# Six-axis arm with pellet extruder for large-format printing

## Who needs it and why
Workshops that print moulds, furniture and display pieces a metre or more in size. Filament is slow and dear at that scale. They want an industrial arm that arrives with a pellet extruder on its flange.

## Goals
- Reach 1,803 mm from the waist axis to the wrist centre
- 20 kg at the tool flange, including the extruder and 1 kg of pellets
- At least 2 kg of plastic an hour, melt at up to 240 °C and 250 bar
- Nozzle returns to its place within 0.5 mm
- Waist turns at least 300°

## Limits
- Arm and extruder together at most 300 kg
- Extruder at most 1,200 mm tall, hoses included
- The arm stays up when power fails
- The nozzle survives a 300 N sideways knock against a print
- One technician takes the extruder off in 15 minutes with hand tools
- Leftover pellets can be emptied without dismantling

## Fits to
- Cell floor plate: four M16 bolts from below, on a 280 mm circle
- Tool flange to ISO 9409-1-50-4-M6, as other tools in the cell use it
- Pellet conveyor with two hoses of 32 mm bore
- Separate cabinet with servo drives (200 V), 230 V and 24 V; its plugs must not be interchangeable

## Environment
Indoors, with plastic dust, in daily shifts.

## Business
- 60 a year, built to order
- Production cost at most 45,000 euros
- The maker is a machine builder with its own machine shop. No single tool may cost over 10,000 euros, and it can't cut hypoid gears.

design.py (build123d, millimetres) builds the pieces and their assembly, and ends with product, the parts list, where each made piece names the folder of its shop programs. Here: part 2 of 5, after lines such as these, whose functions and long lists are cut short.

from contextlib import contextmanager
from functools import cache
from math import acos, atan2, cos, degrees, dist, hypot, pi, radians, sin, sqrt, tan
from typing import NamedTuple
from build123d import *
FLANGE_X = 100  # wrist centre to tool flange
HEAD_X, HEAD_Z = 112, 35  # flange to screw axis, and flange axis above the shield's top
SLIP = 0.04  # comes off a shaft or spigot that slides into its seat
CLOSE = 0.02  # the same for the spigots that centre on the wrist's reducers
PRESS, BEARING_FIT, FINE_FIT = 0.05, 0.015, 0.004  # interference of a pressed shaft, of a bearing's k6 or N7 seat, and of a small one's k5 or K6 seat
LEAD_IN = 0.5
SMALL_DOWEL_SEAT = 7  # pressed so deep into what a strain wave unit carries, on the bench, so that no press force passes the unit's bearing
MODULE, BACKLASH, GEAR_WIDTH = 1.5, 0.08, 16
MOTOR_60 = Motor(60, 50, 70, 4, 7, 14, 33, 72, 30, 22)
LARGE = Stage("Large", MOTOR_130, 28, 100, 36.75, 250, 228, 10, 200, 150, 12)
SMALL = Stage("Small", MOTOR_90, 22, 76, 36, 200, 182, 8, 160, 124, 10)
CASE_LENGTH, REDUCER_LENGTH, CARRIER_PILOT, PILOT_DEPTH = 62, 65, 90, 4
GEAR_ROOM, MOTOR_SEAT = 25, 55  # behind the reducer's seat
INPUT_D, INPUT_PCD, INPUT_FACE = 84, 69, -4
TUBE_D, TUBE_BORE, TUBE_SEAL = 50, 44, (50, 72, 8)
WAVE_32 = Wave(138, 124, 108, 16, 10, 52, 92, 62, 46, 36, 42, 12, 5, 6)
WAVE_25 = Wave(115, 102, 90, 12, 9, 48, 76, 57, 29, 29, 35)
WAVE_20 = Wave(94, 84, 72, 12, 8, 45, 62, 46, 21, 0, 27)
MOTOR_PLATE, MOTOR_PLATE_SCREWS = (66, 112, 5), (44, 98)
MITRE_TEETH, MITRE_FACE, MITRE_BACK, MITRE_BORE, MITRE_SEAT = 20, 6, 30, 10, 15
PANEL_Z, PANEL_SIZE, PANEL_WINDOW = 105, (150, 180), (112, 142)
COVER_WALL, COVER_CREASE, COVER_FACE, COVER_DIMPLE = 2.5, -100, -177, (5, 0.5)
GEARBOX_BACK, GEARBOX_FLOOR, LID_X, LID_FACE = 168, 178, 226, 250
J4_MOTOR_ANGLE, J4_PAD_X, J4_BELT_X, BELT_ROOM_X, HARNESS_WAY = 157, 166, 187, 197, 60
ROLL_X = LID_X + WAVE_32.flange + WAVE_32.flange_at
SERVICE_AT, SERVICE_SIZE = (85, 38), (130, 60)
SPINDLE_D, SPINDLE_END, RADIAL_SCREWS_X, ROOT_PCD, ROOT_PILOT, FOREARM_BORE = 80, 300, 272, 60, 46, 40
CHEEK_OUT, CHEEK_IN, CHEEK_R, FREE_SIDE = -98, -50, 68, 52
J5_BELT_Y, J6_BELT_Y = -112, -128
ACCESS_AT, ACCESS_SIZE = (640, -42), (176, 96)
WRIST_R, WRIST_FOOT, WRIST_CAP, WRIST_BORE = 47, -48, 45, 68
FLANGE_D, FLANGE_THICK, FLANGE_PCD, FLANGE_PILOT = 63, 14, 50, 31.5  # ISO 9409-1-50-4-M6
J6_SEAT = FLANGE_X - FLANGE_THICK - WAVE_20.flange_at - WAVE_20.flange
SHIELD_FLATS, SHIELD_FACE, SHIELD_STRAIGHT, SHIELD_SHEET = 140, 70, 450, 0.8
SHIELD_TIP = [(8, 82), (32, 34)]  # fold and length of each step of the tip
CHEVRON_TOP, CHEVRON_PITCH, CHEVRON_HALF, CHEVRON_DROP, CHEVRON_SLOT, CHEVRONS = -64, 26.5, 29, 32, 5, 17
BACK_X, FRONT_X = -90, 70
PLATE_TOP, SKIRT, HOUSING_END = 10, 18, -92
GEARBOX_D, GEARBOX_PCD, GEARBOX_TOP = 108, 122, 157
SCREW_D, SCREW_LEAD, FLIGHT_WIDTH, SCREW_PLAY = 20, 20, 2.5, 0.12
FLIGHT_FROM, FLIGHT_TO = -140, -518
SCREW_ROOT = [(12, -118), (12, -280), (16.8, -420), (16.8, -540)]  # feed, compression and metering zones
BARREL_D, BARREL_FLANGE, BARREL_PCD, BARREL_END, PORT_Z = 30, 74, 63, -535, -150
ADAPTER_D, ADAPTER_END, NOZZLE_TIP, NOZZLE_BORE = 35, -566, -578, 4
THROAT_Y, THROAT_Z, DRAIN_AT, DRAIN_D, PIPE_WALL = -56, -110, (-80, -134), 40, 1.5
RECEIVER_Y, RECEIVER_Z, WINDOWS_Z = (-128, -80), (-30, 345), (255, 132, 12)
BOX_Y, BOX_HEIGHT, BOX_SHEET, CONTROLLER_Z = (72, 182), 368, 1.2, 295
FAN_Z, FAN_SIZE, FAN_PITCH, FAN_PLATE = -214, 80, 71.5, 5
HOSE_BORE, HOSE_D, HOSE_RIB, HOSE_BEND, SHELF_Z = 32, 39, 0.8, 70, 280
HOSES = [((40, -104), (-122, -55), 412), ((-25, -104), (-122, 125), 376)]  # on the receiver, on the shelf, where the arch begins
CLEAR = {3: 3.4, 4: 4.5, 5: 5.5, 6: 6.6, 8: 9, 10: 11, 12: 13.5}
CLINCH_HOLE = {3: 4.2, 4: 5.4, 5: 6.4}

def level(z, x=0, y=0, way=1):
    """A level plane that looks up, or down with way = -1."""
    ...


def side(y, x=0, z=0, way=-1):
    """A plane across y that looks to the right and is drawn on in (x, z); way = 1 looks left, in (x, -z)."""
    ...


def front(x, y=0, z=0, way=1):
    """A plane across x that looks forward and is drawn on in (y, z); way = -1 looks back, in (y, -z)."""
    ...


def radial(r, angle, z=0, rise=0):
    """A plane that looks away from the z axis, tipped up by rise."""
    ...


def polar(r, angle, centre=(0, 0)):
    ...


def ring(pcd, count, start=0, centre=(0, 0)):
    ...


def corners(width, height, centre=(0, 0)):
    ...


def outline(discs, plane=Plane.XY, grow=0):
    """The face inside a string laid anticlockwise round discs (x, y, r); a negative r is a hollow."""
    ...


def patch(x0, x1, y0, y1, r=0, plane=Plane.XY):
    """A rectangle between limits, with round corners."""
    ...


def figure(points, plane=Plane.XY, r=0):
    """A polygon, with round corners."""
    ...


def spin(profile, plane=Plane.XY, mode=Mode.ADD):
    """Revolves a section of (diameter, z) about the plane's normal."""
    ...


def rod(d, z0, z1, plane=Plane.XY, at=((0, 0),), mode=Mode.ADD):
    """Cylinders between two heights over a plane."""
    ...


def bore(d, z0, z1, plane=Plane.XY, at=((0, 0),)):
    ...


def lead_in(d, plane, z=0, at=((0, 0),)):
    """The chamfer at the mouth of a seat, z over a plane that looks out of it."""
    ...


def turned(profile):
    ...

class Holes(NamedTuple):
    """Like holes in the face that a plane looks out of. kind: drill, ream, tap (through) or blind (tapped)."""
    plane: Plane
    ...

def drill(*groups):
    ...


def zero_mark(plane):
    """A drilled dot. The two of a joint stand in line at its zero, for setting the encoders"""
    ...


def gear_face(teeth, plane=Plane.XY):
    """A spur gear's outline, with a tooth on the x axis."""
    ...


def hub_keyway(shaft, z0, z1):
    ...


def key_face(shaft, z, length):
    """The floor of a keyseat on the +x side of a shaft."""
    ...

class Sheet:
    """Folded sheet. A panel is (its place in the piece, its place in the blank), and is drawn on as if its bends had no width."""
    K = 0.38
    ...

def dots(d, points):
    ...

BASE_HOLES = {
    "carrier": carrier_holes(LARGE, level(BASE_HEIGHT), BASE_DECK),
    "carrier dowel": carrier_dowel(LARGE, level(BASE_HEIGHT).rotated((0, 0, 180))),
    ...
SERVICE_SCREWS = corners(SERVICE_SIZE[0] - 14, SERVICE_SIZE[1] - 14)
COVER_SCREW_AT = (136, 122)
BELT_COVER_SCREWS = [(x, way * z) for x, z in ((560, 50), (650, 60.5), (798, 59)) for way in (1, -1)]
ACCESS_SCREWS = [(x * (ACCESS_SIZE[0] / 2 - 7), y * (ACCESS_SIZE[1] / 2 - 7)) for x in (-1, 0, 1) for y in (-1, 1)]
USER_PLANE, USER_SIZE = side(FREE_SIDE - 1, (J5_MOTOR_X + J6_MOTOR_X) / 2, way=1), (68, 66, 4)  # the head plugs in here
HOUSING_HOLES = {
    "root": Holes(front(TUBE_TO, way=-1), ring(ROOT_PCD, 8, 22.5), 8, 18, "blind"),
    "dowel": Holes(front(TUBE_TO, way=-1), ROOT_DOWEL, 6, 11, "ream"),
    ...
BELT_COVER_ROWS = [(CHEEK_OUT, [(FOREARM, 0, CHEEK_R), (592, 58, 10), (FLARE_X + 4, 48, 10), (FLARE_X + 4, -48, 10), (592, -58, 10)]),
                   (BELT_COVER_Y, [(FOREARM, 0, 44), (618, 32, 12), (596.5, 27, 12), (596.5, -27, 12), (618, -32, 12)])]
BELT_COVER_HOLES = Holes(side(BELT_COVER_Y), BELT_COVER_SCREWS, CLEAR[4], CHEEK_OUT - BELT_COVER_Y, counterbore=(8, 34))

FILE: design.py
@cache
def belt_cover_room():
    with BuildPart() as room:
        loft([outline(discs, side(y + inset), -4.5) for (y, discs), inset in zip(BELT_COVER_ROWS, (0, 4))])
        fillet(room.faces().sort_by(Axis.Y)[0].edges(), 3)
        for x, z in BELT_COVER_SCREWS:
            extrude(outline([(x, z, 5), (x, z * 1.3, 5)], side(CHEEK_OUT)), 45, taper=-2, mode=Mode.SUBTRACT)
    return room.part


@cache
def belt_cover_body():
    room = belt_cover_room()
    with BuildPart() as body:
        loft([outline(discs, side(y)) for y, discs in BELT_COVER_ROWS])
        fillet(body.faces().sort_by(Axis.Y)[0].edges(), 7)
        add(room, mode=Mode.SUBTRACT)
    return body.part


def make_belt_cover():
    body = belt_cover_body()
    with BuildPart() as cover:
        add(body)
        drill(BELT_COVER_HOLES)
    return cover.part


def make_access_cover():
    with BuildPart() as cover:
        extrude(patch(-ACCESS_SIZE[0] / 2, ACCESS_SIZE[0] / 2, -ACCESS_SIZE[1] / 2, ACCESS_SIZE[1] / 2, 8), 2)
        bore(CLEAR[4], 0, 2, at=ACCESS_SCREWS)
    return cover.part


MOTOR_PLATE_THREADS = Holes(level(MOTOR_PLATE[2]), ring(MOTOR_60.pcd, 4, 45), 4, MOTOR_PLATE[2], "tap")


def make_motor_plate():
    """Slots let the belt be tightened."""
    width, height, thick = MOTOR_PLATE
    with BuildPart() as plate:
        with BuildSketch():
            RectangleRounded(width, height, 6)
            Circle(MOTOR_60.pilot / 2 + 0.25, mode=Mode.SUBTRACT)
            with Locations(*corners(*MOTOR_PLATE_SCREWS)):
                SlotCenterToCenter(4, CLEAR[4], mode=Mode.SUBTRACT)
        extrude(amount=thick)
        drill(MOTOR_PLATE_THREADS)
    return plate.part


TOOL_SOCKETS = {"power": 20, "signal": 16}  # their threads
USER_PORTS, CLIP_D, CLIP_TAB, USER_CLIP_ANGLE = [(0, -13), (0, 16)], 14, 15, 35
USER_CLIP = Holes(level(USER_SIZE[2]), [(116, CLIP_TAB)], 4, USER_SIZE[2], "tap")


def make_user_plate():
    """Carries the sockets for the head, and on its tongue the clip where their cables leave the forearm."""
    (x, y), = USER_CLIP.points
    with BuildPart() as plate:
        extrude(figure(corners(*USER_SIZE[:2]), r=6), USER_SIZE[2])
        extrude(patch(0, x + 9, -8, y + 8, 6), USER_SIZE[2])
        for d, port in zip(TOOL_SOCKETS.values(), USER_PORTS):
            bore(d + 0.2, 0, USER_SIZE[2], at=[port])
        bore(CLEAR[4], 0, USER_SIZE[2], at=HOUSING_HOLES["user plate"].points)
        drill(USER_CLIP)
    return plate.part


# ================================================================ gears and tubes of the main joints
CABLE_TUBE = [(TUBE_BORE + 3, -MOTOR_SEAT), (TUBE_D - 1.5, -MOTOR_SEAT), (TUBE_D - SLIP, 3 - MOTOR_SEAT), (TUBE_D - SLIP, 44), (TUBE_D + 2 + PRESS, 47), (TUBE_D + 2 + PRESS, 69),
              (60, 69), (60, 72), (TUBE_BORE + 4, 72), (TUBE_BORE, 69), (TUBE_BORE, 3 - MOTOR_SEAT)]
PINION_HUB, PINION_KEY = 20, 32


def make_cable_tube():
    return turned(CABLE_TUBE)


def centre_gear_blank(stage):
    """z = 0 lies on the reducer's input, whose rim the recess takes."""
    od = MODULE * (stage.wheel + 2)
    return [(TUBE_D + 8, 2 - GEAR_WIDTH), (od, 2 - GEAR_WIDTH), (od, 2), (INPUT_D + 0.6, 2), (INPUT_D, 1.7), (INPUT_D, 0), (TUBE_D + 8, 0)]


CENTRE_GEAR_HOLES = Holes(level(2 - GEAR_WIDTH, way=-1), ring(INPUT_PCD, 6), CLEAR[5], GEAR_WIDTH - 2)


def toothed(blank, teeth, z0, z1):
    spin(blank)
    with BuildSketch(level(z0)) as gaps:
        Circle(MODULE * (teeth / 2 + 2))
        add(gear_face(teeth), mode=Mode.SUBTRACT)
    extrude(gaps.sketch, z1 - z0, mode=Mode.SUBTRACT)


def centre_gear(stage):
    with BuildPart() as gear:
        toothed(centre_gear_blank(stage), stage.wheel, 2 - GEAR_WIDTH, 2)
        drill(CENTRE_GEAR_HOLES)
    return gear.part


def pinion_hub(teeth):
    return int(MODULE * (teeth - 2.5)) - 1


def pinion_blank(teeth, shaft):
    od, d, hub, top = MODULE * (teeth + 2), pinion_hub(teeth), PINION_HUB, GEAR_WIDTH + 2
    return [(shaft + 1, -hub), (d - 1, -hub), (d, 0.5 - hub), (d, 0), (od, 0), (od, top), (shaft + 1, top), (shaft, top - 0.5), (shaft, 0.5 - hub)]


def pinion_set_screw(stage):
    r = pinion_hub(stage.pinion) / 2
    return Holes(radial(r, 120, -PINION_HUB / 2), [(0, 0)], 5, r - stage.motor.shaft / 2 + 1, "tap")


def pinion(stage):
    with BuildPart() as gear:
        toothed(pinion_blank(stage.pinion, stage.motor.shaft), stage.pinion, 0, GEAR_WIDTH + 2)
        hub_keyway(stage.motor.shaft, -PINION_HUB, GEAR_WIDTH + 2)
        drill(pinion_set_screw(stage))
    return gear.part


def make_large_centre_gear():
    return centre_gear(LARGE)


def make_small_centre_gear():
    return centre_gear(SMALL)


def make_large_pinion():
    return pinion(LARGE)


def make_small_pinion():
    return pinion(SMALL)


# ================================================================ roll drive
def output_screws(wave):
    return ring(wave.output_pcd, wave.screws, 180 / wave.screws)


def output_dowel(wave, plane, depth, way=-1, d=4, kind="ream"):
    """way = 1 on a plane that looks at the output."""
    return Holes(plane, [(0, way * wave.output_pcd / 2)], d, depth, kind)


def output_spigot(wave, z):
    """Centres a piece on the output face at z."""
    return [(wave.pilot - 1, z - PILOT_DEPTH), (wave.pilot - CLOSE, z - PILOT_DEPTH + LEAD_IN), (wave.pilot - CLOSE, z)]


GUIDE_D, GUIDE_BORE, GUIDE_SEAT = 34, 24, 30
GUIDE_COLLAR, GUIDE_COLLAR_X = 39, (ROLL_X - PILOT_DEPTH, ROLL_X - 1)  # shut in between the spindle and the reducer's output
ROLL_SPINDLE = [(GUIDE_COLLAR + 1, GUIDE_COLLAR_X[0]), *output_spigot(WAVE_32, ROLL_X), (SPINDLE_D - CLOSE, ROLL_X), (SPINDLE_D - CLOSE, SPINDLE_END - 2), (SPINDLE_D - 1.2, SPINDLE_END),
                (GUIDE_D + 1, SPINDLE_END), (GUIDE_D, SPINDLE_END - 0.5), (GUIDE_D, GUIDE_COLLAR_X[1] + LEAD_IN), (GUIDE_D + 1, GUIDE_COLLAR_X[1]), (GUIDE_COLLAR + 1, GUIDE_COLLAR_X[1])]
SPINDLE_HOLES = [Holes(level(SPINDLE_END), output_screws(WAVE_32), CLEAR[6], SPINDLE_END - ROLL_X), output_dowel(WAVE_32, level(ROLL_X, way=-1), SMALL_DOWEL_SEAT + 1, 1),
                 *(Holes(radial(SPINDLE_D / 2, 30 * k, RADIAL_SCREWS_X), [(0, 0)], 5, 10, "blind") for k in range(12))]
GUIDE_TUBE = [(GUIDE_BORE + 3, J4_PAD_X), (GUIDE_D - 0.4, J4_PAD_X), (GUIDE_D - 0.4, GUIDE_COLLAR_X[0]), *((GUIDE_COLLAR, x) for x in GUIDE_COLLAR_X), (GUIDE_D + PRESS, GUIDE_COLLAR_X[1]),
              (GUIDE_D + PRESS, GUIDE_COLLAR_X[1] + GUIDE_SEAT), (GUIDE_D - 0.4, GUIDE_COLLAR_X[1] + GUIDE_SEAT + 1), (GUIDE_D - 0.4, SPINDLE_END + 2),
              (GUIDE_BORE + 3, SPINDLE_END + 2), (GUIDE_BORE, SPINDLE_END - 2), (GUIDE_BORE, J4_PAD_X + 4)]


def make_roll_spindle():
    with BuildPart() as spindle:
        spin(ROLL_SPINDLE)
        drill(*SPINDLE_HOLES)
    return spindle.part


def make_guide_tube():
    """Keeps the harness off the wave generator and its pulley."""
    return turned(GUIDE_TUBE)


def cover_bracket():
    sheet, leg = Sheet(3), -150 - COVER_FACE - COVER_WALL - 6
    sheet.wall(sheet.base, patch(-10, leg, -16, 16))
    sheet.pierce(sheet.base, dots(CLEAR[5], [(0, -8), (0, 8)]))
    sheet.wall(sheet.fold(sheet.base, (leg, 16), (leg, -16), 90), patch(leg, leg + 36, -16, 16))
    return sheet


BRACKET_NUT = Holes(front(-150 - COVER_FACE - COVER_WALL, z=GEARBOX_BACK - COVER_SCREW_AT[0]), [(0, 0)], CLINCH_HOLE[5], 3)


def make_cover_bracket():
    folded = cover_bracket().folded()
    with BuildPart() as bracket:
        add(folded)
        drill(BRACKET_NUT)
    return bracket.part


SERVICE_PORTS = {"socket": [(-30, 0)], "air": [(2, 0), (30, 0)]}
BATTERY_BOARD, BATTERY_AT, HOLDER_RIVETS = (96, 44), (0, 45), [(-23.2, -4), (23.2, -16)]
BATTERY_HOLES = corners(BATTERY_BOARD[0] - 10, BATTERY_BOARD[1] - 10)
BATTERY_POSTS = [(BATTERY_AT[0] + x, BATTERY_AT[1] + y) for x, y in BATTERY_HOLES]


def make_service_plate():
    with BuildPart() as plate:
        extrude(patch(-SERVICE_SIZE[0] / 2, SERVICE_SIZE[0] / 2, -SERVICE_SIZE[1] / 2, SERVICE_SIZE[1] / 2, 7), 3)
        bore(CLEAR[4], 0, 3, at=SERVICE_SCREWS)
        bore(20.2, 0, 3, at=SERVICE_PORTS["socket"])
        bore(14.2, 0, 3, at=SERVICE_PORTS["air"])
    return plate.part


# ================================================================ wrist
# The mitre gears run in semi-fluid grease, shut in by the cap's O-ring, the cross shaft's seal and the sealed flange reducer.
SLEEVE_D, SLEEVE_COLLAR, SLEEVE_END, WRIST_FLOOR = WAVE_25.pilot, 35, -114, -36
SLEEVE_BEARING, SLEEVE_SEAL, INNER_BEARING_Y = (10, 19, 5), (12, 22, 5), -58  # the bearing lies clear of the sleeve's press fit
WRIST_HOLES = {
    "foot": Holes(side(WRIST_FLOOR, way=1), output_screws(WAVE_25), CLEAR[4], WRIST_FLOOR - WRIST_FOOT),
    "dowel": output_dowel(WAVE_25, side(WRIST_FOOT), SMALL_DOWEL_SEAT + 1, 1),
    "cap": Holes(side(WRIST_CAP, way=1), ring(81, 4, 45), 3, 7, "blind"),
    "reducer": Holes(front(J6_SEAT), ring(WAVE_20.pcd, 8, 22.5), 4, 9, "blind"),
}
WRIST_PORT = Holes(front(-WRIST_R, way=-1), [(0, 0)], 6, 14, "tap")
WRIST_MARKS = [zero_mark(front(-WRIST_R, WRIST_FOOT + 5, way=-1)), zero_mark(level(WRIST_R, J6_SEAT - 5))]
WRIST_NOSE_X, J6_BACK = 48, FLANGE_X - FLANGE_THICK - WAVE_20.length
SLEEVE_SEAT = SLEEVE_BEARING[1] - FINE_FIT
SHAFT_SLEEVE = [(SLEEVE_SEAT + 0.6, SLEEVE_END), (24, SLEEVE_END), (25, SLEEVE_END + 0.5), (25, WRIST_FOOT - PILOT_DEPTH), *output_spigot(WAVE_25, WRIST_FOOT), (SLEEVE_D + PRESS, WRIST_FOOT + 0.5),
                (SLEEVE_D + PRESS, WRIST_FLOOR - 2), (SLEEVE_COLLAR, WRIST_FLOOR - 2), (SLEEVE_COLLAR, WRIST_FLOOR), (SLEEVE_SEAL[1] + 1, WRIST_FLOOR), (SLEEVE_SEAL[1], WRIST_FLOOR - 0.5),
                (SLEEVE_SEAL[1], WRIST_FLOOR - SLEEVE_SEAL[2]), (20, WRIST_FLOOR - SLEEVE_SEAL[2]), (20, INNER_BEARING_Y + 5.5), (SLEEVE_SEAT, INNER_BEARING_Y + 5), (SLEEVE_SEAT, INNER_BEARING_Y),
                (17, INNER_BEARING_Y), (17, SLEEVE_END + 5), (SLEEVE_SEAT, SLEEVE_END + 5), (SLEEVE_SEAT, SLEEVE_END + 0.3)]
CROSS_SHAFT_END, MITRE_SHAFT_END = J6_BELT_Y - 6, MITRE_BACK - MITRE_SEAT
CROSS_SHAFT = [(0, CROSS_SHAFT_END + 2.5), (2.9, CROSS_SHAFT_END), (9, CROSS_SHAFT_END), (9.98, CROSS_SHAFT_END + 0.5), (9.98, SLEEVE_END - 1), (10 + FINE_FIT, SLEEVE_END), (10 + FINE_FIT, INNER_BEARING_Y + 5),
               (SLEEVE_SEAL[0], INNER_BEARING_Y + 5), (SLEEVE_SEAL[0], -MITRE_BACK - 1), (SLEEVE_SEAL[0] - 0.6, -MITRE_BACK), (9.98, -MITRE_BACK), (9.98, -MITRE_SHAFT_END - 0.5), (9, -MITRE_SHAFT_END), (0, -MITRE_SHAFT_END)]
CROSS_SHAFT_FLATS = (-MITRE_BACK + 4.5, J6_BELT_Y)
CAP_THICK, CAP_SPIGOT, CAP_GROOVE = 3, 7, (WRIST_BORE - 3.2, -4.5, 2.5)  # the groove takes an O-ring 64 x 2
CAP = [(0, -CAP_SPIGOT), (WRIST_BORE - 1, -CAP_SPIGOT), (WRIST_BORE - SLIP, 0.5 - CAP_SPIGOT), (WRIST_BORE - SLIP, 0), (2 * WRIST_R - 2, 0), (2 * WRIST_R - 2, CAP_THICK), (0, CAP_THICK)]
CAP_HOLES = [Holes(level(CAP_THICK), [(0, 0)], 6, CAP_THICK + CAP_SPIGOT, "tap"), Holes(level(CAP_THICK), WRIST_HOLES["cap"].points, CLEAR[3], CAP_THICK)]
COIL_X, CLIP_PLATE_THICK = 85, 4  # the head's cables coil round the flange reducer, between the forearm's cheek and the head
WRIST_CLIP = Holes(level(CLIP_PLATE_THICK), [(COIL_X - CLIP_TAB, 0)], 4, CLIP_PLATE_THICK, "tap")
CLIP_PLATE_SCREWS = [(x, y) for x, y in WRIST_HOLES["cap"].points if x > 0]
CLIP_PLATE_HOLES = Holes(level(CLIP_PLATE_THICK), CLIP_PLATE_SCREWS, CLEAR[3], CLIP_PLATE_THICK)
FLANGE_BACK = FLANGE_X - FLANGE_THICK
TOOL_FLANGE = [(14, FLANGE_BACK - PILOT_DEPTH), *output_spigot(WAVE_20, FLANGE_BACK), (FLANGE_D - 1, FLANGE_BACK), (FLANGE_D, FLANGE_BACK + 0.5), (FLANGE_D, FLANGE_X - 0.5), (FLANGE_D - 1, FLANGE_X),
               (FLANGE_PILOT + 1, FLANGE_X), (FLANGE_PILOT, FLANGE_X - 0.5), (FLANGE_PILOT, FLANGE_X - 6), (14, FLANGE_X - 6)]
FLANGE_HOLES = {
    "reducer": Holes(level(FLANGE_X), output_screws(WAVE_20), CLEAR[4], FLANGE_THICK, counterbore=(8, 5)),
    "reducer's dowel": output_dowel(WAVE_20, level(FLANGE_X), FLANGE_THICK),
    "tool": Holes(level(FLANGE_X), ring(FLANGE_PCD, 4, 45), 6, FLANGE_THICK, "tap"),
    "tool's dowel": Holes(level(FLANGE_X), [(0, FLANGE_PCD / 2)], 6, 7, "ream"),
}
FLANGE_MARK = zero_mark(radial(FLANGE_D / 2, 90, FLANGE_BACK + 3.5))


def wrist_outline(plane, nose=WRIST_NOSE_X):
    with BuildSketch(plane) as sketch:
        Circle(WRIST_R)
        Rectangle(nose, 2 * WRIST_R, align=(Align.MIN, Align.CENTER))
    return sketch.sketch


def make_wrist_body():
    with BuildPart() as body:
        extrude(wrist_outline(side(WRIST_CAP)), WRIST_CAP - WRIST_FOOT)
        rod(2 * WRIST_R, WRIST_NOSE_X, J6_SEAT, front(0))
        split(bisect_by=side(WRIST_CAP))
        bore(WRIST_BORE, WRIST_FLOOR, WRIST_CAP, side(0, way=1))
        bore(SLEEVE_D, WRIST_FOOT, 0, side(0, way=1))
        bore(SLEEVE_COLLAR + 1, WRIST_FLOOR - 2, 0, side(0, way=1))
        bore(WAVE_20.body, J6_BACK - 1, J6_SEAT, front(0))
        bore(54, 10, J6_SEAT, front(0))
        lead_in(WRIST_BORE, side(WRIST_CAP, way=1))
        lead_in(SLEEVE_D, side(WRIST_FLOOR - 2, way=1))
        lead_in(WAVE_20.body, front(J6_SEAT))
        drill(*WRIST_HOLES.values(), WRIST_PORT, *WRIST_MARKS)
    return body.part


def make_wrist_cap():
    with BuildPart() as cap:
        spin(CAP)
        groove(*CAP_GROOVE, other=WRIST_BORE + 2)
        drill(*CAP_HOLES)
    return cap.part


def make_clip_plate():
    with BuildPart() as plate:
        extrude(outline([*((x, y, 5) for x, y in CLIP_PLATE_SCREWS), (*WRIST_CLIP.points[0], 8)]), CLIP_PLATE_THICK)
        drill(CLIP_PLATE_HOLES, WRIST_CLIP)
    return plate.part


def make_shaft_sleeve():
    return turned(SHAFT_SLEEVE)


def shaft_flats():
    """For the set screws of gear and pulley."""
    return [patch(-9, 9, z - 3, z + 3, plane=front(4.5)) for z in CROSS_SHAFT_FLATS]


def make_cross_shaft():
    flats = shaft_flats()
    with BuildPart() as shaft:
        spin(CROSS_SHAFT)
        for flat in flats:
            extrude(flat, 2, mode=Mode.SUBTRACT)
    return shaft.part


def make_tool_flange():
    with BuildPart() as flange:
        spin(TOOL_FLANGE)
        drill(*FLANGE_HOLES.values(), FLANGE_MARK)
    return flange.part


# ================================================================ head: frame and screw drive
BACKPLATE_THICK = 10
TOOL_DOWEL_HOLE = 6.03  # slides on the flange's dowel, so that the head comes off and goes back to its place
MOUNT_THICK, MOUNT_SCREWS = HEAD_X + BACK_X - BACKPLATE_THICK, [(-52, 14), (52, 14), (40, 77), (-40, 77)]
HEAD_CLIP_AT, HEAD_CLIP_ANGLE, HEAD_PLUG_ANGLE = (84, 47), 75, 40
MOUNT = [(*MOUNT_SCREWS[0], 9), (-25, 0, -9.5), (0, HEAD_Z, 32), (25, 0, -9.5), (*MOUNT_SCREWS[1], 9), (*HEAD_CLIP_AT, 8), (*MOUNT_SCREWS[2], 9), (0, 110, -36), (*MOUNT_SCREWS[3], 9), (-60, 50, -18)]
BACKPLATE = [(-114, 14, 10), (-28, -8, 10), (28, -8, 10), (156, 24, 10), (156, 76, 10), (-114, 76, 10)]
BACKPLATE_WINDOWS = [(-92, -36, 26, 66), (36, 84, 26, 66), (106, 142, 30, 72)]
RECEIVER_SCREWS, BOX_SCREWS = [(-104, 20), (-104, 74)], corners(60, 44, (124, 50))
TONGUE_HALF, TONGUE_SCREWS = 31, [(y, z) for y in (-24, 24) for z in (-11, 3)]
BACKPLATE_HOLES = {
    "adapter": Holes(level(BACKPLATE_THICK), MOUNT_SCREWS, 6, BACKPLATE_THICK, "tap"),
    "dowel": Holes(level(BACKPLATE_THICK), [(0, HEAD_Z + FLANGE_PCD / 2)], TOOL_DOWEL_HOLE, BACKPLATE_THICK, "ream"),
    "tongue": Holes(level(BACKPLATE_THICK), TONGUE_SCREWS, CLEAR[6], BACKPLATE_THICK),
    "boxes": Holes(level(BACKPLATE_THICK), RECEIVER_SCREWS + BOX_SCREWS, CLEAR[4], BACKPLATE_THICK),
}
MOUNT_BACK = level(-MOUNT_THICK, way=-1)
MOUNT_HOLES = {
    "flange": Holes(Plane.XY, ring(FLANGE_PCD, 4, 45, (0, HEAD_Z)), CLEAR[6], MOUNT_THICK, counterbore=(11, 6.5)),
    "dowel": Holes(Plane.XY, BACKPLATE_HOLES["dowel"].points, TOOL_DOWEL_HOLE, MOUNT_THICK, "ream"),
    "head": Holes(MOUNT_BACK, [(y, -z) for y, z in MOUNT_SCREWS], CLEAR[6], MOUNT_THICK, counterbore=(11, 6)),
    "clip": Holes(MOUNT_BACK, [(HEAD_CLIP_AT[0], -HEAD_CLIP_AT[1])], 4, 7, "blind"),
}


def make_flange_adapter():
    """Stays on the ISO 9409-1-50-4-M6 flange; the head comes off it whole, by four screws from behind."""
    with BuildPart() as adapter:
        extrude(outline(MOUNT), -MOUNT_THICK)
        rod(FLANGE_PILOT - SLIP, -MOUNT_THICK - PILOT_DEPTH, 0, at=[(0, HEAD_Z)])
        bore(FLANGE_PILOT, -PILOT_DEPTH - 1, 0, at=[(0, HEAD_Z)])
        lead_in(FLANGE_PILOT, level(0, 0, HEAD_Z))
        drill(*MOUNT_HOLES.values())
    return adapter.part


def make_backplate():
    with BuildPart() as plate:
        extrude(outline(BACKPLATE), BACKPLATE_THICK)
        for window in BACKPLATE_WINDOWS:
            extrude(patch(*window, 8), BACKPLATE_THICK, mode=Mode.SUBTRACT)
        rod(FLANGE_PILOT - SLIP, -4, 0, at=[(0, HEAD_Z)])
        drill(*BACKPLATE_HOLES.values())
    return plate.part


def octagon(flats, face):
    quarter = [(flats / 2, -face / 2), (flats / 2, face / 2)]
    return [(x * c - y * s, x * s + y * c) for c, s in ((1, 0), (0, 1), (-1, 0), (0, -1)) for x, y in quarter]


SKIRT_FLATS = SHIELD_FLATS - 2 * SHIELD_SHEET - 0.2

SKIRT_FACE = SHIELD_FACE - (SHIELD_FLATS - SKIRT_FLATS) * tan(radians(22.5))
SKIRT_CORNER = (SKIRT_FLATS + SKIRT_FACE) / sqrt(8)
SHIELD_SCREW_Z, SHIELD_SCREW_Y, HOUSING_PCD, GEARBOX_PILOT, SKIRT_BORE = -11, 22, 94, 80, 128
PLATE_HOLES = {
    "gearbox": Holes(level(PLATE_TOP), ring(GEARBOX_PCD, 8, 22.5), 5, 12, "tap"),
    "housing": Holes(level(PLATE_TOP), ring(HOUSING_PCD, 4, 22.5), 6, 12, "tap"),
    "earth": Holes(level(PLATE_TOP), [(-72, -10)], 4, 8, "blind"),
    "tongue": Holes(front(BACK_X, way=-1), [(y, -z) for y, z in TONGUE_SCREWS], 6, 14, "blind"),
    "front": Holes(front(SKIRT_FLATS / 2, z=SHIELD_SCREW_Z), [(-SHIELD_SCREW_Y, 0), (SHIELD_SCREW_Y, 0)], 4, 12, "tap"),
    "rear": Holes(radial(SKIRT_CORNER, 135, SHIELD_SCREW_Z), [(0, 0)], 4, 12, "tap"),
    "feed side": Holes(radial(SKIRT_CORNER, 225, SHIELD_SCREW_Z), [(-12, 0)], 4, 12, "tap"),
}


def plate_outline(plane=Plane.XY):
    """The shield's octagon, with a tongue to the backplate."""
    points, root = octagon(SKIRT_FLATS, SKIRT_FACE), TONGUE_HALF - (SKIRT_FLATS + SKIRT_FACE) / 2
    with BuildSketch(plane) as sketch:
        Polygon(*points[:4], (root, TONGUE_HALF), (BACK_X, TONGUE_HALF), (BACK_X, -TONGUE_HALF), (root, -TONGUE_HALF), *points[6:], align=None)
        fillet(sketch.vertices().filter_by_position(Axis.X, root + 1, FRONT_X), 2)
        fillet(sketch.vertices().filter_by_position(Axis.X, root - 1, root + 1), 9.5)
    return sketch.sketch


def make_head_plate():
    with BuildPart() as plate:
        extrude(plate_outline(level(-SKIRT)), SKIRT + PLATE_TOP)
        bore(SKIRT_BORE, -SKIRT, -2)
        bore(GEARBOX_PILOT, -2, PLATE_TOP)
        drill(*PLATE_HOLES.values())
    return plate.part


THRUST, RADIAL = (35, 52, 12), (35, 47, 7)  # 51107 and 61807
THRUST_Z, RADIAL_Z, COUPLING_END = -78, -18, -84
THRUST_ROOM = THRUST[1] + 1  # the shaft washer turns clear of the bore, and the housing washer centres on the balls
BEARING_HOUSING = [(THRUST_ROOM + 1, HOUSING_END), (BARREL_FLANGE + 1, HOUSING_END), (BARREL_FLANGE + 2, HOUSING_END + 0.5), (BARREL_FLANGE + 2, -10), (108, -10), (108, -2), (GEARBOX_PILOT - SLIP, -2),
                   (GEARBOX_PILOT - SLIP, 3.5), (GEARBOX_PILOT - 1, 4), (70, 4), (70, -9), (RADIAL[1] + 1, -9), (RADIAL[1] - BEARING_FIT, -9.5), (RADIAL[1] - BEARING_FIT, RADIAL_Z), (43, RADIAL_Z), (43, -60), (38, -60),
                   (38, THRUST_Z + THRUST[2]), (THRUST_ROOM, THRUST_Z + THRUST[2]), (THRUST_ROOM, HOUSING_END + 0.5)]
HOUSING_WAIST = (57, -75, 57)  # diameter, place, width
SET_SCREW_Z = -49  # a key reaches it through shield and housing, and frees the screw to come out with the barrel
BEARING_HOUSING_HOLES = [Holes(level(-10, way=-1), ring(HOUSING_PCD, 4, -22.5), CLEAR[6], 8), Holes(level(HOUSING_END, way=-1), ring(BARREL_PCD, 6), 5, 12, "blind"),
                         Holes(radial(HOUSING_WAIST[0] / 2, 0, SET_SCREW_Z), [(0, 0)], 8, 8)]
COUPLING = [(SCREW_D + 1, COUPLING_END), (48, COUPLING_END), (48, THRUST_Z), (THRUST[0] + BEARING_FIT, THRUST_Z), (THRUST[0] + BEARING_FIT, -5), (THRUST[0] - 1, -4), (SCREW_D + 1, -4), (SCREW_D, -4.5), (SCREW_D, COUPLING_END + 0.5)]
CIRCLIP_GROOVE = (33, RADIAL_Z + RADIAL[2], 1.6)  # DIN 471: diameter, place, width
COUPLING_SET_SCREW = Holes(radial(THRUST[0] / 2, 120, SET_SCREW_Z), [(0, 0)], 5, 8.5, "tap")
SHANK_END, SHANK_KEY_Z, SCREW_TIP = -44, -63, -531
SCREW_BLANK = [(0, SCREW_TIP + 5), (5.8, SCREW_TIP), (9, SCREW_TIP), (SCREW_ROOT[-1][0], SCREW_TIP + 5), (SCREW_ROOT[-1][0], FLIGHT_TO), (SCREW_D - SCREW_PLAY, FLIGHT_TO), (SCREW_D - SCREW_PLAY, COUPLING_END - 5),
               (25, COUPLING_END - 5), (25, COUPLING_END), (SCREW_D - SLIP, COUPLING_END), (SCREW_D - SLIP, SHANK_END - 1), (SCREW_D - 2, SHANK_END), (0, SHANK_END)]
BARREL_THREAD, NOZZLE_THREAD = (27, 1.5, 18), (12, 1.75, 12)  # diameter, pitch, length
BARREL_COLLAR, BARREL_BORE = 10, SCREW_D + 0.05  # honed from end to end
BARREL = [(BARREL_BORE, BARREL_END), (BARREL_THREAD[0] - 2, BARREL_END), (BARREL_THREAD[0], BARREL_END + 1), (BARREL_THREAD[0], BARREL_END + BARREL_THREAD[2]), (BARREL_D, BARREL_END + BARREL_THREAD[2]),
          (BARREL_D, HOUSING_END - BARREL_COLLAR), (BARREL_FLANGE, HOUSING_END - BARREL_COLLAR), (BARREL_FLANGE, HOUSING_END), (THRUST_ROOM - SLIP, HOUSING_END), (THRUST_ROOM - SLIP, HOUSING_END + 1.5), (THRUST_ROOM - 1, HOUSING_END + 2),
          (SCREW_D + 2, HOUSING_END + 2), (BARREL_BORE, HOUSING_END)]
BARREL_GROOVES = [(24.6, BARREL_END + BARREL_THREAD[2] - 4, 4), *((26, z, 4) for z in range(-236, -195, 8))]  # thread relief; heat break in the fan's draught
NOZZLE_SEAT = ADAPTER_END + NOZZLE_THREAD[2] + 2
ADAPTER = [(NOZZLE_THREAD[0], ADAPTER_END), (24, ADAPTER_END), (ADAPTER_D, ADAPTER_END + 9), (ADAPTER_D, BARREL_END + 16), (BARREL_THREAD[0], BARREL_END + 16), (BARREL_THREAD[0], BARREL_END),
           (SCREW_D, BARREL_END), (10.3, BARREL_END - 8), (10.3, NOZZLE_SEAT), (NOZZLE_THREAD[0], NOZZLE_SEAT)]
NOZZLE = [(NOZZLE_BORE, NOZZLE_TIP), (7, NOZZLE_TIP), (20, NOZZLE_TIP + 7), (20, ADAPTER_END), (NOZZLE_THREAD[0], ADAPTER_END), (NOZZLE_THREAD[0], ADAPTER_END + NOZZLE_THREAD[2] - 1),
          (NOZZLE_THREAD[0] - 2, ADAPTER_END + NOZZLE_THREAD[2]), (NOZZLE_BORE, ADAPTER_END + NOZZLE_THREAD[2])]
ADAPTER_RELIEF, NOZZLE_RELIEF = (27.6, BARREL_END, 3), (9.4, ADAPTER_END, 3)
ADAPTER_FLATS, NOZZLE_FLATS = (30, ADAPTER_END, BARREL_END - 4), (17, NOZZLE_TIP, ADAPTER_END)
BURST_PLANE = radial(ADAPTER_FLATS[0] / 2, 180, BARREL_END - 12)  # vents inside the shield
BURST_PORT = [Holes(BURST_PLANE, [(0, 0)], 8, 7, "blind"), Holes(BURST_PLANE, [(0, 0)], 6.8, 12)]
BARREL_HOLES = Holes(level(HOUSING_END), ring(BARREL_PCD, 6), CLEAR[5], BARREL_COLLAR)


def groove(d, z, width, other=60):
    spin([(d, z), (other, z), (other, z + width), (d, z + width)], mode=Mode.SUBTRACT)


def spanner_flats(across, z0, z1):
    for angle in (0, 180):
        extrude(patch(-20, 20, z0, z1, plane=radial(across / 2, angle)), 10, mode=Mode.SUBTRACT)


def make_bearing_housing():
    with BuildPart() as housing:
        spin(BEARING_HOUSING)
        groove(*HOUSING_WAIST, other=80)
        drill(*BEARING_HOUSING_HOLES)
    return housing.part


def make_coupling():
    with BuildPart() as coupling:
        spin(COUPLING)
        groove(*CIRCLIP_GROOVE)
        hub_keyway(SCREW_D, COUPLING_END, 0)
        drill(COUPLING_SET_SCREW)
    return coupling.part


def make_feed_screw():
    """Right-hand flight, 19 diameters long, compression 2.2 to 1."""
    with BuildPart() as turn:
        sweep(patch(5, (SCREW_D - SCREW_PLAY) / 2, 0, FLIGHT_WIDTH, plane=Plane.XZ), Edge.make_helix(SCREW_LEAD, SCREW_LEAD, 8), is_frenet=True)
    with BuildPart() as screw:
        add([Pos(0, 0, z) * turn.part for z in range(FLIGHT_TO - SCREW_LEAD, FLIGHT_FROM, SCREW_LEAD)], clean=False)
        split(bisect_by=level(FLIGHT_TO))
        split(bisect_by=level(FLIGHT_FROM, way=-1))
        spin(SCREW_BLANK[:4] + SCREW_ROOT[2::-1] + [(SCREW_D - SCREW_PLAY, SCREW_ROOT[0][1])] + SCREW_BLANK[6:], Plane.XY.rotated((0, 0, 100)))
        extrude(key_face(SCREW_D, SHANK_KEY_Z, PINION_KEY), 5, mode=Mode.SUBTRACT)
    return screw.part


def feed_port():
    return patch(-9, 9, PORT_Z - 22, PORT_Z + 22, 6, side(0))


def make_barrel():
    with BuildPart() as barrel:
        spin(BARREL)
        for place in BARREL_GROOVES:
            groove(*place)
        extrude(feed_port(), BARREL_D, mode=Mode.SUBTRACT)
        drill(BARREL_HOLES)
    return barrel.part


def make_nozzle_adapter():
    with BuildPart() as adapter:
        spin(ADAPTER)
        groove(*ADAPTER_RELIEF, other=22)
        spanner_flats(*ADAPTER_FLATS)
        drill(*BURST_PORT)
    return adapter.part


def make_nozzle():
    with BuildPart() as nozzle:
        spin(NOZZLE)
        groove(*NOZZLE_RELIEF)
        spanner_flats(*NOZZLE_FLATS)
    return nozzle.part


# ================================================================ head: pellet feed
BLOCK_HALF, BLOCK_END, THROAT_D = 24, -186, 36
BLOCK_RELIEF, BLOCK_RELIEF_Y = 5, -34  # the flanks step in behind the throat
CHUTE_D, CHUTE_DEPTH, DRAIN_DEPTH = 25, 72, 34
DRAIN_PLANE = Plane((0, *DRAIN_AT), (1, 0, 0), (0, -1, -1))
CHUTE_PLANE = Plane((0, THROAT_Y, THROAT_Z), (1, 0, 0), (0, -1, 1))
FEED_BLOCK = [(23, THROAT_Z), (DRAIN_AT[0] - 18, THROAT_Z), (DRAIN_AT[0] - 18, DRAIN_AT[1] + 18), (sum(DRAIN_AT) - BLOCK_END, BLOCK_END), (23, BLOCK_END)]
BLOCK_SET_SCREWS = Holes(side(23, way=1), [(0, 124), (0, 174)], 5, 9, "tap")
DRAIN_RUN, DRAIN_BEND, DRAIN_DROP, DRAIN_SEAT = 17, 60, 26, 11
DRAIN_THREADS = [Holes(front(way * BLOCK_HALF, *polar(5.5, 45, DRAIN_AT), way), [(0, 0)], 4, 5, "tap") for way in (1, -1)]
DRAIN_HOLES = [Holes(holes.plane.offset(DRAIN_D / 2 - BLOCK_HALF), [(0, 0)], CLEAR[4], 3) for holes in DRAIN_THREADS]  # the screws' tips key the pipe


def block_relief(way):
    return patch(BLOCK_RELIEF_Y, BLOCK_HALF, way * BLOCK_END, way * THROAT_Z, plane=front(way * (BLOCK_HALF - BLOCK_RELIEF), way=way))


def make_feed_block():
    with BuildPart() as block:
        extrude(figure(FEED_BLOCK, front(-BLOCK_HALF)), 2 * BLOCK_HALF)
        for way in (1, -1):
            extrude(block_relief(way), BLOCK_RELIEF, mode=Mode.SUBTRACT)
        bore(BARREL_D + 0.1, BLOCK_END, THROAT_Z)
        bore(THROAT_D, THROAT_Z - 8, THROAT_Z, at=[(0, THROAT_Y)])
        bore(CHUTE_D, 12, -CHUTE_DEPTH, CHUTE_PLANE)
        bore(DRAIN_D + 0.2, 0, -DRAIN_SEAT, DRAIN_PLANE)
        bore(CHUTE_D, 0, -DRAIN_DEPTH, DRAIN_PLANE)
        drill(BLOCK_SET_SCREWS, *DRAIN_THREADS)
    return block.part


def drain_path():
    with BuildLine(Plane.YZ) as path:
        run = PolarLine(polar(DRAIN_SEAT, 45, DRAIN_AT), DRAIN_RUN, 225)
        knee = CenterArc(polar(DRAIN_BEND, 315, ((run @ 1).Y, (run @ 1).Z)), DRAIN_BEND, 135, 45)
        Line(knee @ 1, knee @ 1 - Vector(0, 0, DRAIN_DROP))
    return path.wire()


def make_drain_pipe():
    path = drain_path()
    with BuildPart() as pipe:
        with BuildSketch(DRAIN_PLANE.offset(-DRAIN_SEAT)):
            Circle(DRAIN_D / 2)
            Circle(DRAIN_D / 2 - PIPE_WALL, mode=Mode.SUBTRACT)
        sweep(path=path)
        drill(*DRAIN_HOLES)
    return pipe.part


RECEIVER_SHEET, FUNNEL_SCREWS_X = 1.2, (-60, 40)  # aluminium keeps the head within the arm's 20 kg
FUNNEL_SCREWS_Z = RECEIVER_Z[0] + 9


def make_funnel():
    """Printed and painted where a larger series would weld sheet."""
    mouth = lambda inset, z: patch(BACK_X + inset, FRONT_X - inset, RECEIVER_Y[0] + inset, RECEIVER_Y[1] - inset, 2, level(z))
    spout = lambda half, z: patch(-half, half, THROAT_Y - half, THROAT_Y + half, half - 1, level(z))
    with BuildPart() as funnel:
        loft([spout(18.5, THROAT_Z), spout(18.5, THROAT_Z + 10), mouth(0, RECEIVER_Z[0])], ruled=True)
        extrude(mouth(RECEIVER_SHEET + 0.2, RECEIVER_Z[0]), 16)
        rod(THROAT_D - 0.4, THROAT_Z - 6, THROAT_Z, at=[(0, THROAT_Y)])
        loft([spout(15, THROAT_Z - 6), spout(15, THROAT_Z + 11), mouth(5, RECEIVER_Z[0]), mouth(5, RECEIVER_Z[0] + 16)], ruled=True, mode=Mode.SUBTRACT)
        screws = [(x, FUNNEL_SCREWS_Z) for x in FUNNEL_SCREWS_X]
        rod(8, -4, -12, side(RECEIVER_Y[0]), screws)
        bore(2.3, 0, -10.5, side(RECEIVER_Y[0]), screws)
    return funnel.part


RECEIVER_PLANE = side(RECEIVER_Y[0], way=1)  # the outer wall, drawn in (x, -z)
RECEIVER_WIDTH, WINDOW_HOLE = RECEIVER_Y[1] - RECEIVER_Y[0], 30
SHELF_SCREWS, SENSOR_SCREWS_Z = [(-104, SHELF_Z - 22), (100, SHELF_Z - 22), (154, SHELF_Z - 22)], (162, 174)
RECEIVER_LIP, RECEIVER_LID_SCREWS = 13, corners(FRONT_X - BACK_X - 20, 28, ((FRONT_X + BACK_X) / 2, sum(RECEIVER_Y) / 2))


def receiver_shell():
    sheet, bend = Sheet(RECEIVER_SHEET), 2 * RECEIVER_SHEET
    back, face, top, foot, leg = BACK_X + bend, FRONT_X - bend, -RECEIVER_Z[1], -RECEIVER_Z[0], RECEIVER_WIDTH - bend - RECEIVER_SHEET
    middle = RECEIVER_WIDTH / 2 - bend
    sheet.wall(sheet.base, patch(back, face, top, foot))
    sheet.pierce(sheet.base, dots(3.2, [(x, -FUNNEL_SCREWS_Z) for x in FUNNEL_SCREWS_X]))
    ahead, behind = sheet.fold(sheet.base, (face, foot), (face, top + bend), 90), sheet.fold(sheet.base, (back, top + bend), (back, foot), 90)
    sheet.wall(ahead, patch(face, face + leg, top + bend, foot))
    sheet.pierce(ahead, dots(WINDOW_HOLE, [(face + middle, -z) for z in WINDOWS_Z]))
    sheet.pierce(ahead, dots(CLINCH_HOLE[3], [(face + middle + 6, -z) for z in SENSOR_SCREWS_Z]))
    sheet.wall(behind, patch(back - leg, back, top + bend, foot))
    sheet.pierce(behind, dots(CLINCH_HOLE[4], [(back - middle, -z) for _, z in RECEIVER_SCREWS + SHELF_SCREWS[:1]]))
    for wall, edge, way in ((ahead, face, 1), (behind, back, -1)):  # the lid is screwed to these lips
        near, far = edge + way, edge + way * leg
        lip = sheet.fold(wall, *((far, top + bend), (near, top + bend))[::way], 90)
        sheet.wall(lip, patch(near, far, top + bend - RECEIVER_LIP, top + bend))
        sheet.pierce(lip, dots(CLINCH_HOLE[3], [(edge + way * (y - RECEIVER_Y[0] - bend), top + bend - abs(x - edge)) for x, y in RECEIVER_LID_SCREWS if x * way > 0]))
    sheet.bends.reverse()
    return sheet


def make_receiver_shell():
    return receiver_shell().folded()


def make_receiver_wall():
    """The inner wall, drawn in (x, z)."""
    with BuildPart() as wall:
        extrude(patch(BACK_X, FRONT_X, *RECEIVER_Z), RECEIVER_SHEET)
    return wall.part


def make_receiver_lid():
    with BuildPart() as lid:
        extrude(patch(BACK_X, FRONT_X, *RECEIVER_Y, 2), RECEIVER_SHEET)
        bore(HOSE_BORE - 2 * PIPE_WALL, 0, RECEIVER_SHEET, at=[start for start, _, _ in HOSES])
        bore(CLEAR[3], 0, RECEIVER_SHEET, at=RECEIVER_LID_SCREWS)
    return lid.part


SPIGOT_LENGTH, LID_TOP = 26, RECEIVER_Z[1] + RECEIVER_SHEET


def make_hose_spigot():
    with BuildPart() as spigot:
        rod(HOSE_BORE, 0, SPIGOT_LENGTH)
        bore(HOSE_BORE - 2 * PIPE_WALL, 0, SPIGOT_LENGTH)
    return spigot.part


def hose_shelf():
    """Ties the receiver to the control box and takes the conveyor's hoses. Drawn in (y, -z)."""
    sheet = Sheet(1.5)
    edge, y0, y1 = 3 - SHELF_Z, -120, 168
    sheet.wall(sheet.base, patch(y0, y1, edge, edge + 30))
    sheet.pierce(sheet.base, dots(CLEAR[4], [(y, -z) for y, z in SHELF_SCREWS]))
    shelf = sheet.fold(sheet.base, (y1, edge), (y0, edge), 90)
    sheet.wall(shelf, figure([(y0, edge), (y1, edge), (y1, edge - 34), (y1 - 20, edge - 54), (y0 + 40, edge - 54), (y0, edge - 14)]))
    sheet.pierce(shelf, dots(HOSE_BORE - 2 * PIPE_WALL, [(y, edge + 3 + x - BACK_X) for _, (x, y), _ in HOSES]))
    return sheet


def make_hose_shelf():
    return hose_shelf().folded()


SENSOR_Y, SENSOR_HOLES_Z = -110, (WINDOWS_Z[1] - 12.7, WINDOWS_Z[1] + 12.7)
SENSOR_HOLES = Holes(side(SENSOR_Y), [(FRONT_X + 21, z) for z in SENSOR_HOLES_Z], CLEAR[3], 1.5)
SENSOR_BLADE_HOLES = SENSOR_HOLES._replace(plane=Plane(front(FRONT_X).location.inverse() * SENSOR_HOLES.plane.location))


def sensor_bracket():
    """Drawn in (y, z) on the receiver's face."""
    sheet, edge = Sheet(1.5), SENSOR_Y + 3
    low, high = SENSOR_SCREWS_Z[0] - 7, SENSOR_SCREWS_Z[1] + 6
    sheet.wall(sheet.base, patch(edge, edge + 15, low, high))
    sheet.pierce(sheet.base, dots(3.2, [(-98, z) for z in SENSOR_SCREWS_Z]))
    blade = sheet.fold(sheet.base, (edge, low), (edge, high), 90)
    sheet.wall(blade, figure([(edge, low), (edge, high), (edge - 10, high), (edge - 24, high - 24), (edge - 24, 112), (edge - 10, 98), (edge - 3, 98), (edge - 3, low)]))
    return sheet


def make_sensor_bracket():
    folded = sensor_bracket().folded()
    with BuildPart() as bracket:
        add(folded)
        drill(SENSOR_BLADE_HOLES)
    return bracket.part


# ================================================================ head: shield
SHIELD_SETBACK = 2 * SHIELD_SHEET * tan(radians(22.5))
FACE_FLAT = SHIELD_FACE - 2 * SHIELD_SETBACK
CORNER_FLAT = (SHIELD_FLATS - SHIELD_FACE) / sqrt(2) - 2 * SHIELD_SETBACK
# Each half runs anticlockwise seen from above: width, first chevron, depth and span of the notch at the top, round holes.
SHIELD_FRONT = [(CORNER_FLAT, None, (118, -1, 0.1), []),
                (FACE_FLAT, 0, None, [(22, 0, -40), (CLEAR[4], -SHIELD_SCREW_Y, SHIELD_SCREW_Z), (CLEAR[4], SHIELD_SCREW_Y, SHIELD_SCREW_Z)]),
                (CORNER_FLAT, None, None, [(22, 4, -32), (22, 4, -142)]),
                (FACE_FLAT, 8, (66, -1, 1), [(58, 0, FAN_Z)])]
SHIELD_REAR = [(CORNER_FLAT, None, None, [(CLEAR[4], 0, SHIELD_SCREW_Z)]),
               (FACE_FLAT, 1, (SKIRT + 2, -1, 1), []),
               (CORNER_FLAT, None, (118, -0.1, 1), [(CLEAR[4], PLATE_HOLES["feed side"].points[0][0], SHIELD_SCREW_Z)]),
               (FACE_FLAT, 5, (176, -1, 1), [])]


def chevron(x, z):
    arms = [(x - CHEVRON_HALF, z), (x, z - CHEVRON_DROP), (x + CHEVRON_HALF, z)]
    return figure(arms + [(u, v - CHEVRON_SLOT) for u, v in arms[::-1]])


def shield_half(faces):
    """Drawn from inside, so that x runs clockwise; the first face is centred on x = 0."""
    sheet, centre, long_bends = Sheet(SHIELD_SHEET), 0, []
    panel, foot = sheet.base, -SHIELD_STRAIGHT
    for k, (width, first, notch, holes) in enumerate(faces):
        seam = SHIELD_SHEET * tan(radians(22.5))  # the halves meet at their inner edges
        right, left = centre + width / 2 + seam * (k == 0), centre - width / 2 - seam * (k == 3)
        sheet.wall(panel, patch(left, right, foot, 0))
        steps, z, half, slope = [(panel, foot)], foot, width / 2 - 1, 0
        for angle, length in SHIELD_TIP:
            slope += angle
            tip, narrow = sheet.fold(steps[-1][0], (centre + half, z), (centre - half, z), angle), half - length * sin(radians(slope)) * tan(radians(22.5))
            sheet.wall(tip, figure([(centre - half, z), (centre + half, z), (centre + narrow, z - length), (centre - narrow, z - length)]))
            z, half = z - length, narrow
            steps.append((tip, z))
        for row in range(first, CHEVRONS) if first is not None else ():
            z = CHEVRON_TOP - row * CHEVRON_PITCH
            sheet.pierce(steps[z < foot][0], chevron(centre, z), steps[1][0] if z - CHEVRON_DROP - CHEVRON_SLOT < foot < z else None)
        for d, x, z in holes:
            sheet.pierce(panel, dots(d, [(centre - x, z)]))
        if notch:
            depth, a, b = notch
            sheet.pierce(panel, patch(centre - a * width / 2 + seam * (k == 0 and a == -1), centre - b * width / 2 - seam * (k == 3), -depth, 0))
        if k < 3:
            tops = [n[0] for n, end in ((notch, 2), (faces[k + 1][2], 1)) if n and abs(n[end]) == 1]
            panel = sheet.fold(panel, (left, foot), (left, -max(tops, default=0)), 45)
            long_bends.append(sheet.bends.pop())
            centre -= (width + faces[k + 1][0]) / 2
    sheet.bends = sheet.bends[::-1] + long_bends  # the tips are folded while the blank is flat
    return sheet


def make_front_shield():
    return shield_half(SHIELD_FRONT).folded()


def make_rear_shield():
    return shield_half(SHIELD_REAR).folded()


FAN_THREADS = Holes(level(FAN_PLATE), corners(FAN_PITCH, FAN_PITCH), 4, FAN_PLATE, "tap")


def make_fan_plate():
    with BuildPart() as plate:
        extrude(patch(-FAN_SIZE / 2 - 2, FAN_SIZE / 2 + 2, -FAN_SIZE / 2 - 2, FAN_SIZE / 2 + 2, 5), FAN_PLATE)
        bore(60, 0, FAN_PLATE)
        drill(FAN_THREADS)
    return plate.part


# ================================================================ head: control box
BOX_PLANE = side(BOX_Y[0], way=1)  # the inner wall, drawn in (x, -z)
BOX_DEPTH, BOX_LIP, CONTROLLER_CUT = BOX_Y[1] - BOX_Y[0], 14, 92
BOX_MIDDLE = sum(BOX_Y) / 2
LID_SCREWS_AT = [(x, z) for x in (BACK_X + 10, FRONT_X - 10) for z in (14, 180, BOX_HEIGHT - 12)]
HEATER_BOARD, HEATER_BOARD_AT = (110, 130), (-10, 160)
BOARD_POSTS = corners(HEATER_BOARD[0] - 10, HEATER_BOARD[1] - 10)
BOX_GROMMET, BOX_GLANDS = (-66, 44), [(-30, 106), (10, 136)]
BOX_PORTS, EARTH_STUDS = [(160, 108), (160, 142)], [(20, -z) for z in (30, 50, 70)]  # one stud for each lug
GLAND_THREADS = (20, 12)
VENTS = [(64, 112), (64, 92)]


def control_box():
    sheet, bend = Sheet(BOX_SHEET), 2 * BOX_SHEET
    back, face, top, foot, leg = BACK_X + bend, FRONT_X - bend, bend - BOX_HEIGHT, -bend, BOX_DEPTH - 2 * bend
    along = lambda y: y - BOX_Y[0] - bend
    sheet.wall(sheet.base, patch(back, face, top, foot))
    sheet.pierce(sheet.base, dots(CLINCH_HOLE[3], [(HEATER_BOARD_AT[0] + x, y - HEATER_BOARD_AT[1]) for x, y in BOARD_POSTS]))
    sheet.pierce(sheet.base, dots(22, [(BOX_GROMMET[0], -BOX_GROMMET[1])]))
    sheet.pierce(sheet.base, dots(CLINCH_HOLE[4], EARTH_STUDS))
    for edge, way in ((face, 1), (back, -1)):
        ends = lambda x: ((x, foot), (x, top))[::way]
        wall = sheet.fold(sheet.base, *ends(edge), 90)
        sheet.wall(wall, patch(edge, edge + way * leg, -BOX_HEIGHT, 0))
        lip = sheet.fold(wall, *ends(edge + way * leg), 90)
        sheet.wall(lip, patch(edge + way * leg, edge + way * (leg + BOX_LIP), top, foot))
        sheet.pierce(lip, dots(CLINCH_HOLE[4], [(edge + way * (leg + abs(x - edge)), -z) for x, z in LID_SCREWS_AT if x * way > 0]))
        if way > 0:
            middle, half = edge + along(BOX_MIDDLE), CONTROLLER_CUT / 2
            sheet.pierce(wall, patch(middle - half, middle + half, -CONTROLLER_Z - half, -CONTROLLER_Z + half))  # IEC 61554 cut-out for 96 x 96
        else:
            sheet.pierce(wall, dots(CLINCH_HOLE[4], [(edge - along(y), -z) for y, z in BOX_SCREWS + SHELF_SCREWS[1:]]))
            for d, (y, z) in zip(TOOL_SOCKETS.values(), BOX_PORTS):
                sheet.pierce(wall, dots(d + 0.2, [(edge - along(y), -z)]))
    for edge, way in ((foot, 1), (top, -1)):
        wall = sheet.fold(sheet.base, *((back, edge), (face, edge))[::way], 90)
        sheet.wall(wall, patch(back - 0.8, face + 0.8, edge, edge + way * (leg + bend - 0.3)))
        if way > 0:
            for d, (x, y) in zip(GLAND_THREADS, BOX_GLANDS):
                sheet.pierce(wall, dots(d + 0.2, [(x, edge + along(y))]))
    sheet.bends = [sheet.bends[k] for k in (1, 3, 4, 5, 0, 2)]
    return sheet


def make_control_box():
    return control_box().folded()


def make_box_lid():
    with BuildPart() as lid:
        with BuildSketch():
            add(patch(BACK_X + 1, FRONT_X - 1, -BOX_HEIGHT, 0, 2))
            add(dots(CLEAR[4], [(x, -z) for x, z in LID_SCREWS_AT]), mode=Mode.SUBTRACT)
            for x, z in VENTS:
                add(figure([(x - 14, -z), (BACK_X + 20, -z - 52), (BACK_X + 20, -z - 59), (x - 14, -z - 7)]), mode=Mode.SUBTRACT)
        extrude(amount=BOX_SHEET)
    return lid.part


def bare_board(size, holes, rivets=()):
    with BuildPart() as board:
        extrude(patch(-size[0] / 2, size[0] / 2, -size[1] / 2, size[1] / 2), 1.6)
        bore(3.2, 0, 1.6, at=holes)
        if rivets:
            bore(2.6, 0, 1.6, at=rivets)
    return board.part


def make_heater_board():
    """Four fused solid state relays and the 24 V outlets."""
    return bare_board(HEATER_BOARD, BOARD_POSTS)


# ================================================================ connector plate
class Inlet(NamedTuple):
    """A base socket: its thread, its place, and the spacing and rating of its contacts."""
    piece: str
    d: int
    at: tuple
    pitch: float
    amps: float


# Four shell sizes, so that no plug fits a wrong socket; 200 V and 230 V share none with 24 V and 5 V.
INLETS = {"main": Inlet("Main power socket", 45, (-26, -41), 7.5, 23), "wrist": Inlet("Wrist power socket", 36, (30, -43), 5.5, 13),
          "brakes": Inlet("Brake socket", 22, (-6, 4), 3.3, 7.5), "signal": Inlet("Encoder socket", 28, (31, 1), 3.3, 7.5)}
INLET_LENGTH, INLET_FLAT, PANEL_EARTH = 15, 1, (-49, 14)


def inlet_face(d, plane=Plane.XY):
    """The flat keeps a socket from turning in its hole."""
    with BuildSketch(plane) as sketch:
        Circle(d / 2)
        add(patch(-d, d, d / 2 - INLET_FLAT, d), mode=Mode.SUBTRACT)
    return sketch.sketch


def make_connector_plate():
    with BuildPart() as plate:
        extrude(patch(-PANEL_SIZE[0] / 2, PANEL_SIZE[0] / 2, -PANEL_SIZE[1] / 2, PANEL_SIZE[1] / 2, 8), 3)
        bore(CLEAR[5], 0, 3, at=BASE_HOLES["panel"].points)
        bore(CLINCH_HOLE[3], 0, 3, at=BATTERY_POSTS)
        bore(CLINCH_HOLE[4], 0, 3, at=[PANEL_EARTH])
        for inlet in INLETS.values():
            extrude(inlet_face(inlet.d + 0.2, level(0, *inlet.at)), 3, mode=Mode.SUBTRACT)
    return plate.part


def make_battery_board():
    """Keeps the encoders counting while the cabinet is off."""
    return bare_board(BATTERY_BOARD, BATTERY_HOLES, HOLDER_RIVETS)


# ================================================================ standard parts
CAP_HEADS = {3: (5.5, 2.5), 4: (7, 3), 5: (8.5, 4), 6: (10, 5), 8: (13, 6), 10: (16, 8), 12: (18, 10)}  # ISO 4762: head and key
WASHERS = {10: (10.5, 20, 2), 12: (13, 24, 2.5)}  # ISO 7089
CLINCH_NUTS = {3: (6.3, 1.5), 4: (7.9, 2), 5: (8.7, 2)}  # body and height
BUTTON_HEADS = {3: (5.7, 2, 1.65), 4: (7.6, 2.5, 2.2), 5: (9.5, 3, 2.75)}  # ISO 7380: head, key and height


def hexagon(across, z0, z1, mode=Mode.ADD, plane=Plane.XY):
    extrude(figure(ring(across / cos(pi / 6), 6), plane.offset(z0)), z1 - z0, mode=mode)


def cap_screw(d, length):
    head, key = CAP_HEADS[d]
    with BuildPart() as screw:
        spin([(0, -length), (d, -length), (d, 0), (head, 0), (head, 0.9 * d), (head - 0.2 * d, d), (0, d)])
        hexagon(key, 0.45 * d, d, Mode.SUBTRACT)
    return screw.part


def button_screw(d, length):
    head, key, high = BUTTON_HEADS[d]
    with BuildPart() as screw:
        spin([(0, -length), (d, -length), (d, 0), (head, 0), (head, 0.15 * high), (0.85 * head, 0.55 * high), (0.45 * head, high), (0, high)])
        hexagon(key, 0.3 * high, high, Mode.SUBTRACT)
    return screw.part


def set_screw(d, length):
    with BuildPart() as screw:
        spin([(0, -length), (0.7 * d, -length), (d, 0.15 * d - length), (d, 0), (0, 0)])
        hexagon(d / 2, -0.4 * length, 0, Mode.SUBTRACT)
    return screw.part


def tapping_screw(d, length):
    with BuildPart() as screw:
        spin([(0, -length), (d / 2, -length), (d, d / 2 - length), (d, 0), (1.95 * d, 0), (1.95 * d, 0.4 * d), (1.3 * d, 0.75 * d), (0, 0.75 * d)])
        with Locations((0, 0, 0.75 * d)), PolarLocations(0, 2, angular_range=180):
            Box(d, 0.2 * d, 0.8 * d, mode=Mode.SUBTRACT)
    return screw.part


def dowel(d, length):
    m6 = d + 0.012
    return turned([(0, 0), (d - 1, 0), (m6, 1), (m6, length - 1), (d - 1, length), (0, length)])


def washer(d, od, thick):
    return turned([(d, 0), (od, 0), (od, thick), (d, thick)])


def make_lock_washer():
    with BuildPart() as ring_of_teeth:
        rod(8, 0, 0.5)
        bore(4.3, 0, 0.5)
        bore(1.2, 0, 0.5, at=ring(7.6, 10))
    return ring_of_teeth.part


def clinch_nut(d):
    body, high = CLINCH_NUTS[d]
    return turned([(d, -0.9), (CLINCH_HOLE[d], -0.9), (CLINCH_HOLE[d], 0), (body, 0), (body, high), (d, high)])
